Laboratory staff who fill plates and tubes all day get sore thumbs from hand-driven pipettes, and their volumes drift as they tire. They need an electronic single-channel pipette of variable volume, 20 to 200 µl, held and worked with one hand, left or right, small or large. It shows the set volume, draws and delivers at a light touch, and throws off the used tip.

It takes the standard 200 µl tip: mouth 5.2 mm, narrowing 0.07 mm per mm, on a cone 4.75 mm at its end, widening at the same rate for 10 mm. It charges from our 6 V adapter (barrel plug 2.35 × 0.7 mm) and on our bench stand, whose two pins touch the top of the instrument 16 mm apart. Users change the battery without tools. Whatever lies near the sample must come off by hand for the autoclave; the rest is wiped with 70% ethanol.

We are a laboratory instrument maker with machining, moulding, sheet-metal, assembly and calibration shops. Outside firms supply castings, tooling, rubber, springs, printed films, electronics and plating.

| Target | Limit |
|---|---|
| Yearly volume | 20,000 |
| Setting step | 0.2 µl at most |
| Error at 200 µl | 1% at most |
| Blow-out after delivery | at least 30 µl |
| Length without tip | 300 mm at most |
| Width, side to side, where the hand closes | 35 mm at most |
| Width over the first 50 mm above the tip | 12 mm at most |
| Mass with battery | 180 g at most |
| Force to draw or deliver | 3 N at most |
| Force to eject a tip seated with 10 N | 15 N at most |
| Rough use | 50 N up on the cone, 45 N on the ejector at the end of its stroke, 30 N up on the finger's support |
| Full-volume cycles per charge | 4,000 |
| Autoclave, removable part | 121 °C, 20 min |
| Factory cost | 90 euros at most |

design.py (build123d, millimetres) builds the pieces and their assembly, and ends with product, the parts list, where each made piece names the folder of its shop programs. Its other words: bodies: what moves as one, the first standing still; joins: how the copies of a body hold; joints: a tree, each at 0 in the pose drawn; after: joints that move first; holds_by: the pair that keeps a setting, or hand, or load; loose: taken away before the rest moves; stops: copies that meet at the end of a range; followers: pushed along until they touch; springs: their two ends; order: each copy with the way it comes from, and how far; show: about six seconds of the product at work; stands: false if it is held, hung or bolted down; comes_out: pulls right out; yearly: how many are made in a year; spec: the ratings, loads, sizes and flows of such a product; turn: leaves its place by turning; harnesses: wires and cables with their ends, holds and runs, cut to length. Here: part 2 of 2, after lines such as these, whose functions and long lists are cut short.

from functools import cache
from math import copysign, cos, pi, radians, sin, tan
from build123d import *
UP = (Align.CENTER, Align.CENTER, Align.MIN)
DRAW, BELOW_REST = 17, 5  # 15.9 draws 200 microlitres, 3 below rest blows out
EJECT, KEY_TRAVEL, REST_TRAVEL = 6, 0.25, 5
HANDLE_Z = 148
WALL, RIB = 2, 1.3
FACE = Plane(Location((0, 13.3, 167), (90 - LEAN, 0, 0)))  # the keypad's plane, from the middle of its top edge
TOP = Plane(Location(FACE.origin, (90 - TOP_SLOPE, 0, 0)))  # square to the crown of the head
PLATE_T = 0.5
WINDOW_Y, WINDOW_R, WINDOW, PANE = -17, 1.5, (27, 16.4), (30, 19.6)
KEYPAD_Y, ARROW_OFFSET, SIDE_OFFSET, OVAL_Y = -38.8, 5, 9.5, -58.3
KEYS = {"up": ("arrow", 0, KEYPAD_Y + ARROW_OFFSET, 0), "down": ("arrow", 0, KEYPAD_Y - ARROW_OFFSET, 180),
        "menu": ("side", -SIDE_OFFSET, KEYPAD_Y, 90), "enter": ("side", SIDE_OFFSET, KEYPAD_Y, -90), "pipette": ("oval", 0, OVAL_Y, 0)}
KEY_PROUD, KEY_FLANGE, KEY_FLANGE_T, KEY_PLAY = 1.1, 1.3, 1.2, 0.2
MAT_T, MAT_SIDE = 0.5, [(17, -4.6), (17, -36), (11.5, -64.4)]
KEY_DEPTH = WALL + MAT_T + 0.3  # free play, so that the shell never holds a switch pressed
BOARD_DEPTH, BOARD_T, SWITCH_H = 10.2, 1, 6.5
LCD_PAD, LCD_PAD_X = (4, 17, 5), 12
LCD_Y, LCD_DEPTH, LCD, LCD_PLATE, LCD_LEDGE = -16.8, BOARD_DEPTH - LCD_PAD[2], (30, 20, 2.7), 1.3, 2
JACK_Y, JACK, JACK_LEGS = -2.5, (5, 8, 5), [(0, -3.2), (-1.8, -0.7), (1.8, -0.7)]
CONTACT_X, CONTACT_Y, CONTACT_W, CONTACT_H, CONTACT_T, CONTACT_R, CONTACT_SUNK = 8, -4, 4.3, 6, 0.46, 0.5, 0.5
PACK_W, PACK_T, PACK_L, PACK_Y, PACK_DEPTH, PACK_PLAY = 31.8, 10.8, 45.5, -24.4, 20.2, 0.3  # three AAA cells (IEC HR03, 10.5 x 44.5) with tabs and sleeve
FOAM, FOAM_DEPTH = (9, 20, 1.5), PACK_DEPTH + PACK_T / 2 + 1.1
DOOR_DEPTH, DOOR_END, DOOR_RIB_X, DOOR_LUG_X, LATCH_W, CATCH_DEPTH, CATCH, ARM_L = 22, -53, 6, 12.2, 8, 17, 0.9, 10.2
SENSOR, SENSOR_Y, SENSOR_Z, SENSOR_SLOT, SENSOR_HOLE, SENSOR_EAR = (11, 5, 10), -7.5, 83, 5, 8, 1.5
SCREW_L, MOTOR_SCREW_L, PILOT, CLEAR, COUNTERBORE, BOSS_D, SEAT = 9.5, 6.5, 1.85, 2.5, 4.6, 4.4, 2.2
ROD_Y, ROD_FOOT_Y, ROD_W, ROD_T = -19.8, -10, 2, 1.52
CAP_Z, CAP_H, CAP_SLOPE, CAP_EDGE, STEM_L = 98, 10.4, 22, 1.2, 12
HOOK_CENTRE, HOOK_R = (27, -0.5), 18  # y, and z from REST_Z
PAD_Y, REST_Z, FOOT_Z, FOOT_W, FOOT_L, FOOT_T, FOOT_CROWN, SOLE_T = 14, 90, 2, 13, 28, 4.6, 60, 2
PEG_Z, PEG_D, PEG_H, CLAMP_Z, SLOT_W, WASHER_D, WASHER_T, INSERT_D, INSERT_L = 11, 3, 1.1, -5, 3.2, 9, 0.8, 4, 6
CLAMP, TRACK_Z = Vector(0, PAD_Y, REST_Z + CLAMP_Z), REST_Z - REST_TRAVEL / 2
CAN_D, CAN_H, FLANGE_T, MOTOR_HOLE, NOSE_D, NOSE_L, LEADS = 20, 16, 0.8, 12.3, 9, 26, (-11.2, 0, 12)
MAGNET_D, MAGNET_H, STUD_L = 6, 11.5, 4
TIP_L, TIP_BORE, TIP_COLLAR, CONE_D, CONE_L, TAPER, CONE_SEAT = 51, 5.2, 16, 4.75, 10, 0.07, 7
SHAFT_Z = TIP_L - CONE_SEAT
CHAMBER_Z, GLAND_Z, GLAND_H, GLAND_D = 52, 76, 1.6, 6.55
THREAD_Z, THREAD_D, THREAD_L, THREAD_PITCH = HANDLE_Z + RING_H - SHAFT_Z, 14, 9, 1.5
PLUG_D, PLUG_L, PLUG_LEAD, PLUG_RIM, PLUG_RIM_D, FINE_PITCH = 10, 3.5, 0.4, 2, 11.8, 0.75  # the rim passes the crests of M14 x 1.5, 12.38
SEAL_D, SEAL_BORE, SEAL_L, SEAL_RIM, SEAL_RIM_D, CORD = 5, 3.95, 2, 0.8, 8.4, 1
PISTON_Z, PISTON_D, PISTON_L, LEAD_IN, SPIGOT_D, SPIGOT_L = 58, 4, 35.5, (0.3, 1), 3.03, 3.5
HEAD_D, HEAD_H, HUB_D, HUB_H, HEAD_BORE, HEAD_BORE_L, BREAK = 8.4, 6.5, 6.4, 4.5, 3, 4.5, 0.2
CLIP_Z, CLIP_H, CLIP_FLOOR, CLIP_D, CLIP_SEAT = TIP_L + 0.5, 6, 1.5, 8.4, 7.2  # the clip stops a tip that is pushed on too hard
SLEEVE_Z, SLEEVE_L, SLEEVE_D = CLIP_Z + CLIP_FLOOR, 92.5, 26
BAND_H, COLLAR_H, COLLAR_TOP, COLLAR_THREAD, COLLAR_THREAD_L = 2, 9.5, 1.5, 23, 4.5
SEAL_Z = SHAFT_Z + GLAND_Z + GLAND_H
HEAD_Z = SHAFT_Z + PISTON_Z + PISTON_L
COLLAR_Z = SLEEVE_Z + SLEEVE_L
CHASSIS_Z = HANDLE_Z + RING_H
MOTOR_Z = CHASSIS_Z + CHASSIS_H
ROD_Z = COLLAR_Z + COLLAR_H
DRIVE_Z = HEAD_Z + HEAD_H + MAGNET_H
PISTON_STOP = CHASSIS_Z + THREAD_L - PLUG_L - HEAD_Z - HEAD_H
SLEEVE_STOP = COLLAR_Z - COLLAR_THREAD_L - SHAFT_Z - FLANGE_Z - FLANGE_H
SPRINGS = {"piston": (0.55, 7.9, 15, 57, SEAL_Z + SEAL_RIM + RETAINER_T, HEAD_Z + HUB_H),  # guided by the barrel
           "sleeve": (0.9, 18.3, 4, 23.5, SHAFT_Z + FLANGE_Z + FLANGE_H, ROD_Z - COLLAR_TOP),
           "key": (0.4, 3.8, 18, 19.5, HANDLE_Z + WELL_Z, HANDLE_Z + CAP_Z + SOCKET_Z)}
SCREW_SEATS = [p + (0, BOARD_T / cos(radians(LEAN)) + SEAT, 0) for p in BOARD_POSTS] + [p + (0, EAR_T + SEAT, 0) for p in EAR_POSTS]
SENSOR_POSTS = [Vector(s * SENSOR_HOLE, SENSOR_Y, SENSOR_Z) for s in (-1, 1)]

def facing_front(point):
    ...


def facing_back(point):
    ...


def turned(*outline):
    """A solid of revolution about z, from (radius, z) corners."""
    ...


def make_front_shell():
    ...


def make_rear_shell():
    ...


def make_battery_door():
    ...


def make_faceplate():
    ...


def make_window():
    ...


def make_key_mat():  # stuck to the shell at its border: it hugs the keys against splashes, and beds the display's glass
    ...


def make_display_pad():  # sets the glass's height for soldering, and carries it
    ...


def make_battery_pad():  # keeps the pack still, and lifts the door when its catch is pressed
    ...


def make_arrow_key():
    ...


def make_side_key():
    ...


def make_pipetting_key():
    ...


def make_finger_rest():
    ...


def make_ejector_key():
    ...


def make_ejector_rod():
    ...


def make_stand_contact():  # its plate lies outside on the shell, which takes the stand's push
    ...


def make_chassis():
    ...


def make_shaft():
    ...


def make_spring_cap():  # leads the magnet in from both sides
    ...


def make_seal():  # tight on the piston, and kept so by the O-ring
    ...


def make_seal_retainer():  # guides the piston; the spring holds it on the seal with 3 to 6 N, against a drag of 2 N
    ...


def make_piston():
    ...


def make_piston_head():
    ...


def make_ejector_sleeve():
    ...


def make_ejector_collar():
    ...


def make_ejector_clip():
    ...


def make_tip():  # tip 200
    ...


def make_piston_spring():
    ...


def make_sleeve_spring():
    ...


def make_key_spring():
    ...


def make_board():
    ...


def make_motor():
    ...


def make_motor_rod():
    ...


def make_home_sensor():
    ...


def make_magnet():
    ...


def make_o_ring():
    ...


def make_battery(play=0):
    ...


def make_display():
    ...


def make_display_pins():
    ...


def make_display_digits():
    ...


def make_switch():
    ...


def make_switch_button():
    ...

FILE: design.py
def make_socket():
    with BuildPart() as socket:
        Box(*JACK, align=UP)
        with Locations(JACK_LEGS):
            Cylinder(0.4, 4)
        with BuildSketch(facing_front((0, JACK[1] / 2, JACK[2] / 2))):  # takes a barrel plug 2.35 x 0.7
            Circle(1.35)
            Circle(0.33, mode=Mode.SUBTRACT)
        extrude(amount=7, mode=Mode.SUBTRACT)
    return socket.part


def make_screw(d, length, head_d, head_h):
    with BuildPart() as screw:
        Cylinder(head_d / 2, head_h, align=UP)
        fillet(screw.edges().sort_by(Axis.Z)[-1], head_h / 2)
        with Locations((0, 0, head_h)), PolarLocations(0, 2, angular_range=180):
            Box(d, d / 4, head_h, mode=Mode.SUBTRACT)
        with Locations((0, 0, -length)):
            Cylinder(d / 2, length, align=UP)
    return screw.part


def make_clamp_screw():
    with BuildPart() as screw:
        add(turned((0, -8), (1.5, -8), (1.5, 0), (2.85, 0), (2.85, 1.65), (0, 1.65)))
        fillet(screw.edges().sort_by(Axis.Z)[-1], 1.4)
        with BuildSketch(Plane.XY.offset(0.5)):
            RegularPolygon(1, 6, major_radius=False)
        extrude(amount=2, mode=Mode.SUBTRACT)
    return screw.part


def ring(bore, outside, low, high):
    return turned((bore / 2, low), (outside / 2, low), (outside / 2, high), (bore / 2, high))


HANDLE = Pos(0, 0, HANDLE_Z)


def in_head(x, y, depth, turn=0):
    return HANDLE * FACE.location * Location((x, y, -depth), turn)


def key_places(depth, only=None):
    return [in_head(x, y, depth, turn) for kind, x, y, turn in KEYS.values() if only in (None, kind)]


if __name__ == "__main__":
    arrow_key, side_key, contact = make_arrow_key(), make_side_key(), make_stand_contact()
    switch, switch_button, display_pad = make_switch(), make_switch_button(), make_display_pad()
    shell_screw, motor_screw = make_screw(2.2, SCREW_L, 4.2, 1.8), make_screw(2.2, MOTOR_SCREW_L, 4.2, 1.8)
    assembly = Compound(children=[
        HANDLE * make_front_shell(),  # Front shell-1
        HANDLE * make_rear_shell(),  # Rear shell-1
        in_head(0, 0, 0) * make_battery_door(),  # Battery door-1
        in_head(0, 0, PLATE_T) * make_faceplate(),  # Faceplate-1
        in_head(0, WINDOW_Y, 2 * PLATE_T) * make_window(),  # Window-1
        in_head(0, 0, WALL + MAT_T) * make_key_mat(),  # Key mat-1
        *[place * arrow_key for place in key_places(KEY_DEPTH, "arrow")],  # Arrow key
        *[place * side_key for place in key_places(KEY_DEPTH, "side")],  # Side key
        in_head(0, OVAL_Y, KEY_DEPTH) * make_pipetting_key(),  # Pipetting key-1
        in_head(0, 0, BOARD_DEPTH + BOARD_T) * make_board(),  # Board-1
        *[place * switch for place in key_places(BOARD_DEPTH)],  # Switch
        *[place * switch_button for place in key_places(BOARD_DEPTH)],  # Switch button
        *[in_head(s * LCD_PAD_X, LCD_Y, BOARD_DEPTH) * display_pad for s in (-1, 1)],  # Display pad
        in_head(0, LCD_Y, LCD_DEPTH) * make_display(),  # Display-1
        in_head(0, LCD_Y, LCD_DEPTH) * make_display_pins(),  # Display pins-1
        in_head(0, LCD_Y, LCD_DEPTH) * make_display_digits(),  # Display digits-1
        in_head(0, JACK_Y, BOARD_DEPTH) * make_socket(),  # Charging socket-1
        *[in_head(s * CONTACT_X, 0, BOARD_DEPTH) * contact for s in (-1, 1)],  # Stand contact
        in_head(0, PACK_Y, PACK_DEPTH) * make_battery(),  # Battery-1
        in_head(0, PACK_Y, FOAM_DEPTH) * make_battery_pad(),  # Battery pad-1
        *[HANDLE * facing_back(p).location * shell_screw for p in SCREW_SEATS],  # Shell screw
        HANDLE * Pos(0, PAD_Y, REST_Z) * make_finger_rest(),  # Finger rest-1
        HANDLE * facing_back(CLAMP + (0, SOLE_T + WASHER_T, 0)).location * make_clamp_screw(),  # Clamp screw-1
        HANDLE * facing_back(CLAMP + (0, SOLE_T, 0)).location * ring(3.2, WASHER_D, 0, WASHER_T),  # Clamp washer-1
        HANDLE * facing_back(CLAMP).location * ring(3, INSERT_D, -INSERT_L, 0),  # Clamp insert-1
        HANDLE * Pos(0, ROD_Y, CAP_Z) * make_ejector_key(),  # Ejector key-1
        Location((0, 0, ROD_Z), (0, -90, 0)) * make_ejector_rod(),  # Ejector rod-1
        Pos(0, ROD_Y, SPRINGS["key"][4]) * make_key_spring(),  # Key spring-1
        Pos(0, 0, CHASSIS_Z) * make_chassis(),  # Chassis-1
        Pos(0, 0, MOTOR_Z) * make_motor(),  # Motor-1
        Pos(0, 0, DRIVE_Z) * make_motor_rod(),  # Motor rod-1
        *[Pos(0, s * MOTOR_HOLE, MOTOR_Z + FLANGE_T) * motor_screw for s in (-1, 1)],  # Motor screw
        HANDLE * facing_back((0, SENSOR_Y, SENSOR_Z)).location * make_home_sensor(),  # Home sensor-1
        *[HANDLE * facing_back(p + (0, SENSOR_EAR, 0)).location * motor_screw for p in SENSOR_POSTS],  # Sensor screw
        Pos(0, 0, HEAD_Z + HEAD_H) * make_magnet(),  # Magnet-1
        Pos(0, 0, SHAFT_Z) * make_shaft(),  # Shaft-1
        Pos(0, 0, SHAFT_Z + GLAND_Z + CORD / 2) * make_o_ring(),  # O-ring-1
        Pos(0, 0, SEAL_Z) * make_seal(),  # Seal-1
        Pos(0, 0, SEAL_Z + SEAL_RIM) * make_seal_retainer(),  # Seal retainer-1
        Pos(0, 0, SPRINGS["piston"][4]) * make_piston_spring(),  # Piston spring-1
        Pos(0, 0, SHAFT_Z + PISTON_Z) * make_piston(),  # Piston-1
        Pos(0, 0, HEAD_Z) * make_piston_head(),  # Piston head-1
        Pos(0, 0, CHASSIS_Z + THREAD_L) * make_spring_cap(),  # Spring cap-1
        Pos(0, 0, SLEEVE_Z) * make_ejector_sleeve(),  # Ejector sleeve-1
        Pos(0, 0, SPRINGS["sleeve"][4]) * make_sleeve_spring(),  # Sleeve spring-1
        Pos(0, 0, COLLAR_Z) * make_ejector_collar(),  # Ejector collar-1
        Pos(0, 0, CLIP_Z) * make_ejector_clip(),  # Ejector clip-1
        Pos(0, 0, 0) * make_tip(),  # Tip-1
    ])


def made(name, material, finish, **more):
    return {name: {"folder": name.lower().replace(" ", "_"), "material": material, "finish": finish, **more}}


def bought(name, what, material, finish, grams, **more):
    return {name: {"bought": what, "material": material, "finish": finish, "grams": grams, **more}}


def thread(male, d, pitch, start, end):
    return {"male": male, "d": d, "pitch": pitch, "from": [0, 0, start], "to": [0, 0, end]}


def put(way, travel, *names):
    return {"put": list(names), "from": list(way), "travel": travel}


def copies(name, count):
    return [f"{name}-{k + 1}" for k in range(count)]


THREADS = {"chassis": [thread(False, THREAD_D, THREAD_PITCH, 0, THREAD_L + 2.5)],
           "shaft": [thread(True, THREAD_D, THREAD_PITCH, THREAD_Z + THREAD_L, THREAD_Z - 1),
                     thread(False, PLUG_D, FINE_PITCH, THREAD_Z + THREAD_L, THREAD_Z + THREAD_L - PLUG_L - 0.5)],
           "cap": [thread(True, PLUG_D, FINE_PITCH, -PLUG_L, 0)],
           "sleeve": [thread(False, COLLAR_THREAD, FINE_PITCH, SLEEVE_L, SLEEVE_L - COLLAR_THREAD_L - 0.5)],
           "collar": [thread(True, COLLAR_THREAD, FINE_PITCH, -COLLAR_THREAD_L, 0)]}
GREY, STEEL = "#c3d6d8 plastic", "stainless steel"
MOTOR = "captive linear stepper motor 20 mm, 3 V 0.7 W, 0.0127 mm a step, stroke 25, 15 N"  # 0.16 microlitres a step, driven in eighths
GLASS, SWITCH = "segment LCD glass 4 digits, 14 pins at 1.5, 30 x 20", "tactile switch 6 x 6 x 6.5, surface mount, 1.6 N"
ABOVE, BELOW, BACK, OUT, IN = (0, 0, 1), (0, 0, -1), (0, 1, 0), FACE.z_dir, -FACE.z_dir
KEY_COPIES = dict(zip(KEYS, [*copies("Arrow key", 2), *copies("Side key", 2), "Pipetting key-1"]))
KEY_TOPS = dict(zip(KEYS, (place.position for place in key_places(-KEY_PROUD))))
HOOK_CROWN = [0, HOOK_CENTRE[0], HANDLE_Z + REST_Z + HOOK_CENTRE[1] + HOOK_R]
SWITCHES, BUTTONS = dict(zip(KEYS, copies("Switch", 5))), dict(zip(KEYS, copies("Switch button", 5)))
SOLDERED = [*SWITCHES.values(), "Display pins-1", "Charging socket-1", *copies("Stand contact", 2)]


def key_press(name):
    return {"act": "key press", "joint": name, "from": 0, "to": KEY_TRAVEL, "grip": KEY_COPIES[name], "at": KEY_TOPS[name], "hold": "Rear shell-1",
            "by": ["snap dome of the bought switch"], "curve": [[0, 0.2], [0.15, 1.6], [0.22, 0.9], [KEY_TRAVEL, 2]], "source": "worked"}


product = {
    "name": "Electronic single-channel pipette, 20 to 200 microlitres",
    "yearly": 20000,
    "stands": False,
    "pieces": {
        **made("Front shell", "PC-ABS", GREY), **made("Rear shell", "PC-ABS", GREY),
        **made("Battery door", "PC-ABS", GREY), **made("Finger rest", "PC-ABS", GREY),
        **made("Faceplate", "PC", "#0b2d5e plastic"), **made("Window", "PC", "clear"),
        **made("Arrow key", "ABS", "#3f6f9f plastic"), **made("Side key", "ABS", "#3f6f9f plastic"),
        **made("Pipetting key", "ABS", "#93c6d2 plastic"), **made("Board", "FR4", "green"),
        **made("Key mat", "rubber EPDM", "black rubber"), **made("Display pad", "rubber EPDM", "black rubber"), **made("Battery pad", "foam", "black foam"),
        **made("Stand contact", "brass C260", "gold"), **made("Ejector key", "acetal (POM)", "#f0d416 plastic"),
        **made("Ejector rod", "stainless steel 304", STEEL), **made("Key spring", "stainless steel 304", STEEL),
        **made("Chassis", "PBT-GF30", "black plastic", threads=THREADS["chassis"]),
        **made("Shaft", "PVDF", "black plastic", threads=THREADS["shaft"]),
        **made("Seal", "PTFE", "white plastic"), **made("Seal retainer", "PP", "white plastic"),
        **made("Piston spring", "stainless steel 304", STEEL), **made("Piston", "stainless steel 316", STEEL),
        **made("Piston head", "stainless steel 430", STEEL), **made("Spring cap", "PVDF", "black plastic", threads=THREADS["cap"]),
        **made("Ejector sleeve", "PP medical", GREY, threads=THREADS["sleeve"]), **made("Sleeve spring", "stainless steel 304", STEEL),
        **made("Ejector collar", "PP medical", GREY, threads=THREADS["collar"]), **made("Ejector clip", "PP medical", GREY),
        **bought("Tip", "pipette tip 200 microlitres", "PP medical", "#cfe36e clear plastic", 0.35, prop=True),
        **bought("Motor", MOTOR, "steel", "zinc steel", 30),
        **bought("Motor rod", MOTOR, STEEL, STEEL, 4, threads=[thread(True, 3, 0.5, 0, -STUD_L)]),
        **bought("Magnet", "neodymium pot magnet 6 x 11.5 with bush M3, 5 N", "steel", "nickel", 2, threads=[thread(False, 3, 0.5, MAGNET_H, MAGNET_H - STUD_L - 1.5)]),
        **bought("Battery", "NiMH battery pack 3.6 V 700 mAh, three AAA cells side by side, with 10k thermistor and leads", "steel", "green plastic", 38),
        **bought("Home sensor", "slotted light barrier, 5 mm slot, phototransistor output, with ears and three leads", "pc", "black plastic", 0.6),
        **bought("Display", GLASS, "glass", "#74b888 plastic", 3.7), **bought("Display pins", GLASS, "tinned bronze", "tin", 0.2),
        **bought("Display digits", GLASS, "polariser film", "black", 0.003),
        **bought("Switch", SWITCH, "pa6", "black plastic", 0.25), **bought("Switch button", SWITCH, "pom", "grey plastic", 0.06),
        **bought("Charging socket", "DC barrel socket 2.35 x 0.7, for boards, 12 V 0.5 A", "pbt", "black plastic", 0.4),  # for an adapter of 6 V 0.5 A
        "O-ring": {"bought": f"ORING {SEAL_D}x{CORD}", "material": "rubber FKM"},
        "Shell screw": {"bought": f"TAPPING 2.2x{SCREW_L}"}, "Motor screw": {"bought": f"TAPPING 2.2x{MOTOR_SCREW_L}"},
        "Sensor screw": {"bought": f"TAPPING 2.2x{MOTOR_SCREW_L}"}, "Clamp screw": {"bought": "ISO7380 M3x8"}, "Clamp insert": {"bought": f"INSERT M3x{INSERT_L}"},
        **bought("Clamp washer", "large or penny washer ISO7093 M3, 9 x 0.8, zinc steel", "mild steel", "zinc steel", 0.35)},
    "bodies": {
        "handle": ["Rear shell-1", "Front shell-1"],
        "drive": ["Motor rod-1", "Magnet-1"],
        "shaft": ["Shaft-1", "O-ring-1", "Seal-1", "Seal retainer-1", "Spring cap-1", "Piston spring-1", "Sleeve spring-1"],
        "piston": ["Piston-1", "Piston head-1"],
        "ejector": ["Ejector key-1", "Ejector rod-1"],
        "sleeve": ["Ejector sleeve-1", "Ejector collar-1", "Ejector clip-1"],
        "tip": ["Tip-1"],
        "rest": ["Finger rest-1"],
        **{name: [KEY_COPIES[name], BUTTONS[name]] for name in KEYS}},
    "joins": [["Faceplate-1", "Front shell-1", "glue"], ["Window-1", "Front shell-1", "glue"], ["Key mat-1", "Front shell-1", "glue"],
              *[[name, other, "glue"] for name in copies("Display pad", 2) for other in ("Board-1", "Display-1")],
              ["Battery pad-1", "Battery door-1", "glue"], ["Clamp insert-1", "Rear shell-1", "press"],
              ["Battery door-1", "Rear shell-1", "snap"],
              ["Piston-1", "Piston head-1", "press"], ["Ejector key-1", "Ejector rod-1", "press"], ["Ejector clip-1", "Ejector sleeve-1", "snap"],
              ["Display pins-1", "Display-1", "glue"], ["Display digits-1", "Display-1", "glue"],
              ["Magnet-1", "Motor rod-1", "glue"],  # thread locker
              *[[name, "Board-1", "solder"] for name in SOLDERED]],
    "joints": [
        {"name": "stroke", "type": "slide", "on": "handle", "moves": "drive", "at": [0, 0, MOTOR_Z], "axis": ABOVE, "range": [-BELOW_REST, DRAW], "holds_by": ["Motor-1", "Motor rod-1"]},
        {"name": "unscrew", "type": "screw", "on": "handle", "moves": "shaft", "at": [0, 0, CHASSIS_Z], "axis": BELOW, "pitch": THREAD_PITCH,
         "range": [0, 360 * THREAD_L / THREAD_PITCH], "comes_out": True},
        {"name": "piston", "type": "slide", "on": "shaft", "moves": "piston", "at": [0, 0, SEAL_Z], "axis": ABOVE, "range": [-BELOW_REST, PISTON_STOP]},
        {"name": "eject", "type": "slide", "on": "handle", "moves": "ejector", "at": [0, ROD_Y, HANDLE_Z + CAP_Z - STEM_L], "axis": BELOW, "range": [0, EJECT]},
        {"name": "sleeve", "type": "slide", "on": "shaft", "moves": "sleeve", "at": [0, 0, COLLAR_Z], "axis": BELOW, "range": [0, SLEEVE_STOP]},
        {"name": "tip", "type": "slide", "on": "shaft", "moves": "tip", "at": [0, 0, SHAFT_Z], "axis": BELOW, "range": [0, 20], "loose": True, "holds_by": ["Tip-1", "Shaft-1"]},
        {"name": "rest", "type": "slide", "on": "handle", "moves": "rest", "at": [0, PAD_Y, HANDLE_Z + REST_Z], "axis": BELOW, "range": [0, REST_TRAVEL],
         "holds_by": ["Finger rest-1", "Rear shell-1"]},
        *[{"name": name, "type": "slide", "on": "handle", "moves": name, "at": KEY_TOPS[name], "axis": IN, "range": [0, KEY_TRAVEL]} for name in KEYS]],
    "stops": [{"joint": "eject", "at": 0, "between": ["Ejector rod-1", "Front shell-1"]}, {"joint": "eject", "at": EJECT, "between": ["Ejector key-1", "Front shell-1"]},
              {"joint": "sleeve", "at": 0, "between": ["Ejector sleeve-1", "Shaft-1"]}, {"joint": "sleeve", "at": SLEEVE_STOP, "between": ["Ejector collar-1", "Shaft-1"]},
              {"joint": "piston", "at": PISTON_STOP, "between": ["Piston head-1", "Spring cap-1"]},
              {"joint": "rest", "at": 0, "between": ["Finger rest-1", "Rear shell-1"]}, {"joint": "rest", "at": REST_TRAVEL, "between": ["Finger rest-1", "Rear shell-1"]}],
    "followers": [{"joint": "piston", "between": ["Piston head-1", "Magnet-1"], "toward": 1},  # held there by spring and magnet
                  {"joint": "sleeve", "between": ["Ejector collar-1", "Ejector rod-1"], "toward": -1}],
    "springs": [{"copy": f"{name.title()} spring-1", "from": [fixed, [0, y, SPRINGS[name][4]]], "to": [moving, [0, y, SPRINGS[name][5]]]}
                for name, fixed, moving, y in (("piston", "shaft", "piston", 0), ("sleeve", "shaft", "sleeve", 0), ("key", "handle", "ejector", ROD_Y))],
    "order": [
        {"put": ["Front shell-1"]}, put(OUT, 10, "Window-1"), put(OUT, 10, "Faceplate-1"), put(BACK, 40, "Key mat-1"), put(IN, 40, *KEY_COPIES.values()),
        {"group": "electronics", "steps": [
            {"put": ["Board-1"]}, *[put(OUT, 10, SWITCHES[name], BUTTONS[name]) for name in KEYS],
            put(OUT, 10, "Charging socket-1", *copies("Stand contact", 2), *copies("Display pad", 2)), put(OUT, 15, "Display-1", "Display pins-1", "Display digits-1")]},
        put(-TOP.z_dir, 40, "@electronics"), put(BACK, 50, "Ejector rod-1"), put(BACK, 40, "Home sensor-1"), put(BACK, 40, *copies("Sensor screw", 2)),
        {"group": "drive", "steps": [
            {"put": ["Chassis-1"]}, put(ABOVE, 70, "Motor-1", "Motor rod-1"), put(ABOVE, 35, *copies("Motor screw", 2))]},
        put(BACK, 50, "@drive"),
        {"group": "back", "steps": [{"put": ["Rear shell-1"]}, *[put(BACK, 40, name) for name in ("Clamp insert-1", "Finger rest-1", "Clamp washer-1", "Clamp screw-1")]]},
        {"put": ["@back"], "path": [[0, 0, -2.6], [0, 4.4, 0], [0, 50, -42]]}, put(BACK, 40, *copies("Shell screw", 6)), put(BELOW, 20, "Magnet-1"),
        put(ABOVE, 40, "Key spring-1"), put(ABOVE, 40, "Ejector key-1"),
        {"put": ["Battery-1"], "path": [IN * 8, FACE.y_dir * 60]},
        {"group": "door", "steps": [{"put": ["Battery door-1"]}, put(OUT, 20, "Battery pad-1")]},
        {"put": ["@door"], "turn": {"at": in_head(0, DOOR_END, DOOR_DEPTH + 5).position, "axis": [1, 0, 0], "angle": -10}, "path": [FACE.y_dir * 2.5, FACE.y_dir + IN * 3.3, [0, 30, 30]]},
        {"group": "lower unit", "steps": [
            {"put": ["Shaft-1"]}, {"group": "seal", "steps": [{"put": ["Seal-1"]}, put(BELOW, 5, "O-ring-1")]},
            *[put(ABOVE, 50, name) for name in ("@seal", "Seal retainer-1", "Piston spring-1")],
            {"group": "piston", "steps": [{"put": ["Piston-1"]}, put(ABOVE, 10, "Piston head-1")]},
            put(ABOVE, 70, "@piston"), put(ABOVE, 10, "Spring cap-1"), put(BELOW, 110, "Ejector sleeve-1"),
            put(ABOVE, 40, "Sleeve spring-1"), put(ABOVE, 30, "Ejector collar-1"), put(BELOW, 20, "Ejector clip-1")]},
        put(BELOW, 40, "@lower unit"), put(BELOW, 15, "Tip-1")],
    "harnesses": [
        {"name": "Motor leads", "after": "@drive",
         "ends": {"board": {"board": "Board-1", "ref": "J3"},
                  "motor": {"on": "Motor-1", "by": "lead", "at": Vector(LEADS) + (0, 0, MOTOR_Z), "out": ABOVE, "row": BACK, "pitch": 1}},
         "runs": [["board", 36, "motor"]],
         "wires": [[net, f"board.{pin}", f"motor.{pin}", f"AWG28 {colour}", 0.15]
                   for pin, (net, colour) in enumerate((("A1", "red"), ("A2", "black"), ("B2", "green"), ("B1", "blue")), 1)]},
        {"name": "Sensor leads", "after": "Sensor screw-2",
         "ends": {"board": {"board": "Board-1", "ref": "J7"},
                  "sensor": {"on": "Home sensor-1", "by": "lead", "at": [0, SENSOR_Y + SENSOR_EAR, HANDLE_Z + SENSOR_Z + SENSOR[1] / 2], "out": ABOVE, "row": [1, 0, 0], "pitch": 1}},
         "runs": [["board", 24, "sensor"]],
         "wires": [[net, f"board.{pin}", f"sensor.{pin}", f"AWG30 {colour}", 0.01] for pin, (net, colour) in enumerate((("ANODE", "red"), ("HOME", "white"), ("GND", "black")), 1)]},
        {"name": "Battery leads", "after": "Ejector key-1",
         "ends": {"board": {"board": "Board-1", "ref": "BT1"},
                  "pack": {"on": "Battery-1", "by": "lead", "at": in_head(-3, PACK_Y - PACK_L / 2, PACK_DEPTH).position, "out": -FACE.y_dir, "row": [1, 0, 0], "pitch": 1.2}},
         "runs": [["board", 60, in_head(9, -54, 21).position, in_head(3, -58, 17).position, in_head(-8, -56, 19).position, "pack"]],
         "wires": [["PACK", "board.1", "pack.1", "AWG28 red", 0.4], ["GND", "board.2", "pack.2", "AWG28 black", 0.4], ["NTC", "board.3", "pack.3", "AWG28 white", 0.01]]}],
    "show": [{"move": {"up": KEY_TRAVEL}, "seconds": 0.2}, {"move": {"up": 0, "pipette": KEY_TRAVEL}, "seconds": 0.3},
             {"move": {"pipette": 0, "stroke": 15.9}, "seconds": 1.5}, {"move": {"pipette": KEY_TRAVEL}, "seconds": 0.3},
             {"move": {"pipette": 0, "stroke": -3}, "seconds": 1.7}, {"move": {"stroke": 0}, "seconds": 0.4},
             {"move": {"eject": CLIP_Z - TIP_L}, "seconds": 0.2}, {"move": {"eject": EJECT, "tip": 20}, "seconds": 0.7}, {"move": {"eject": 0}, "seconds": 0.5}],
    "spec": {
        "size": [41.5, 72, 271], "grams": 185, "volts": 3.6, "watts": 0.95,
        "mates": [["Shaft-1", "tip cone 200"]],
        "wetted": ["Tip-1"], "meets": ["water", "ethanol", "autoclave"], "range_c": [15, 40],
        "work": [{"drive": "stroke", "by": "motor", "out": "piston", "travel": DRAW + BELOW_REST, "newtons": 2, "rated": 15},
                 {"drive": "eject", "by": "finger", "out": "sleeve", "travel": EJECT, "newtons": 7}],
        "loads": [{"on": "Shaft-1", "newtons": 50, "way": ABOVE, "at": [0, 0, SHAFT_Z]}, {"joint": "eject", "newtons": 45},
                  {"on": "Finger rest-1", "newtons": 30, "way": ABOVE, "at": HOOK_CROWN}],
        "acts": [
            key_press("enter"), key_press("menu"), key_press("up"),
            {"act": "tip on", "joint": "tip", "from": CONE_SEAT, "to": 0, "grip": "Tip-1", "at": [0, 0, SHAFT_Z], "hold": "Rear shell-1",
             "by": [["Tip-1", "Shaft-1"]], "curve": [[CONE_SEAT, 0], [0.6, 0], [0.3, 4], [0, 10]], "source": "worked"},
            key_press("pipette"),
            {"act": "tip eject", "joint": "eject", "from": 0, "to": EJECT, "grip": "Ejector key-1", "at": [0, ROD_Y, HANDLE_Z + CAP_Z + CAP_H], "hold": "Rear shell-1",
             "by": ["Key spring-1", "Sleeve spring-1", ["Tip-1", "Shaft-1"]], "curve": [[0, 1.6], [0.5, 1.9], [0.6, 9], [1.2, 2.3], [EJECT, 5.1]], "source": "worked"},
            {"act": "shift the loosened finger rest", "joint": "rest", "from": 0, "to": REST_TRAVEL, "grip": "Finger rest-1", "hold": "Rear shell-1",
             "at": HOOK_CROWN, "by": ["drag of the loosened clamp"], "curve": [[0, 2], [REST_TRAVEL, 2]], "source": "worked"},
            {"act": "unscrew the shaft", "joint": "unscrew", "from": 0, "to": 360 * THREAD_L / THREAD_PITCH, "grip": "Ejector sleeve-1", "at": [0, 0, COLLAR_Z - 8],
             "hold": "Rear shell-1", "by": [["Shaft-1", "Chassis-1"]], "curve": [[0, 250], [20, 20], [360 * THREAD_L / THREAD_PITCH, 10]], "source": "worked"}]}}
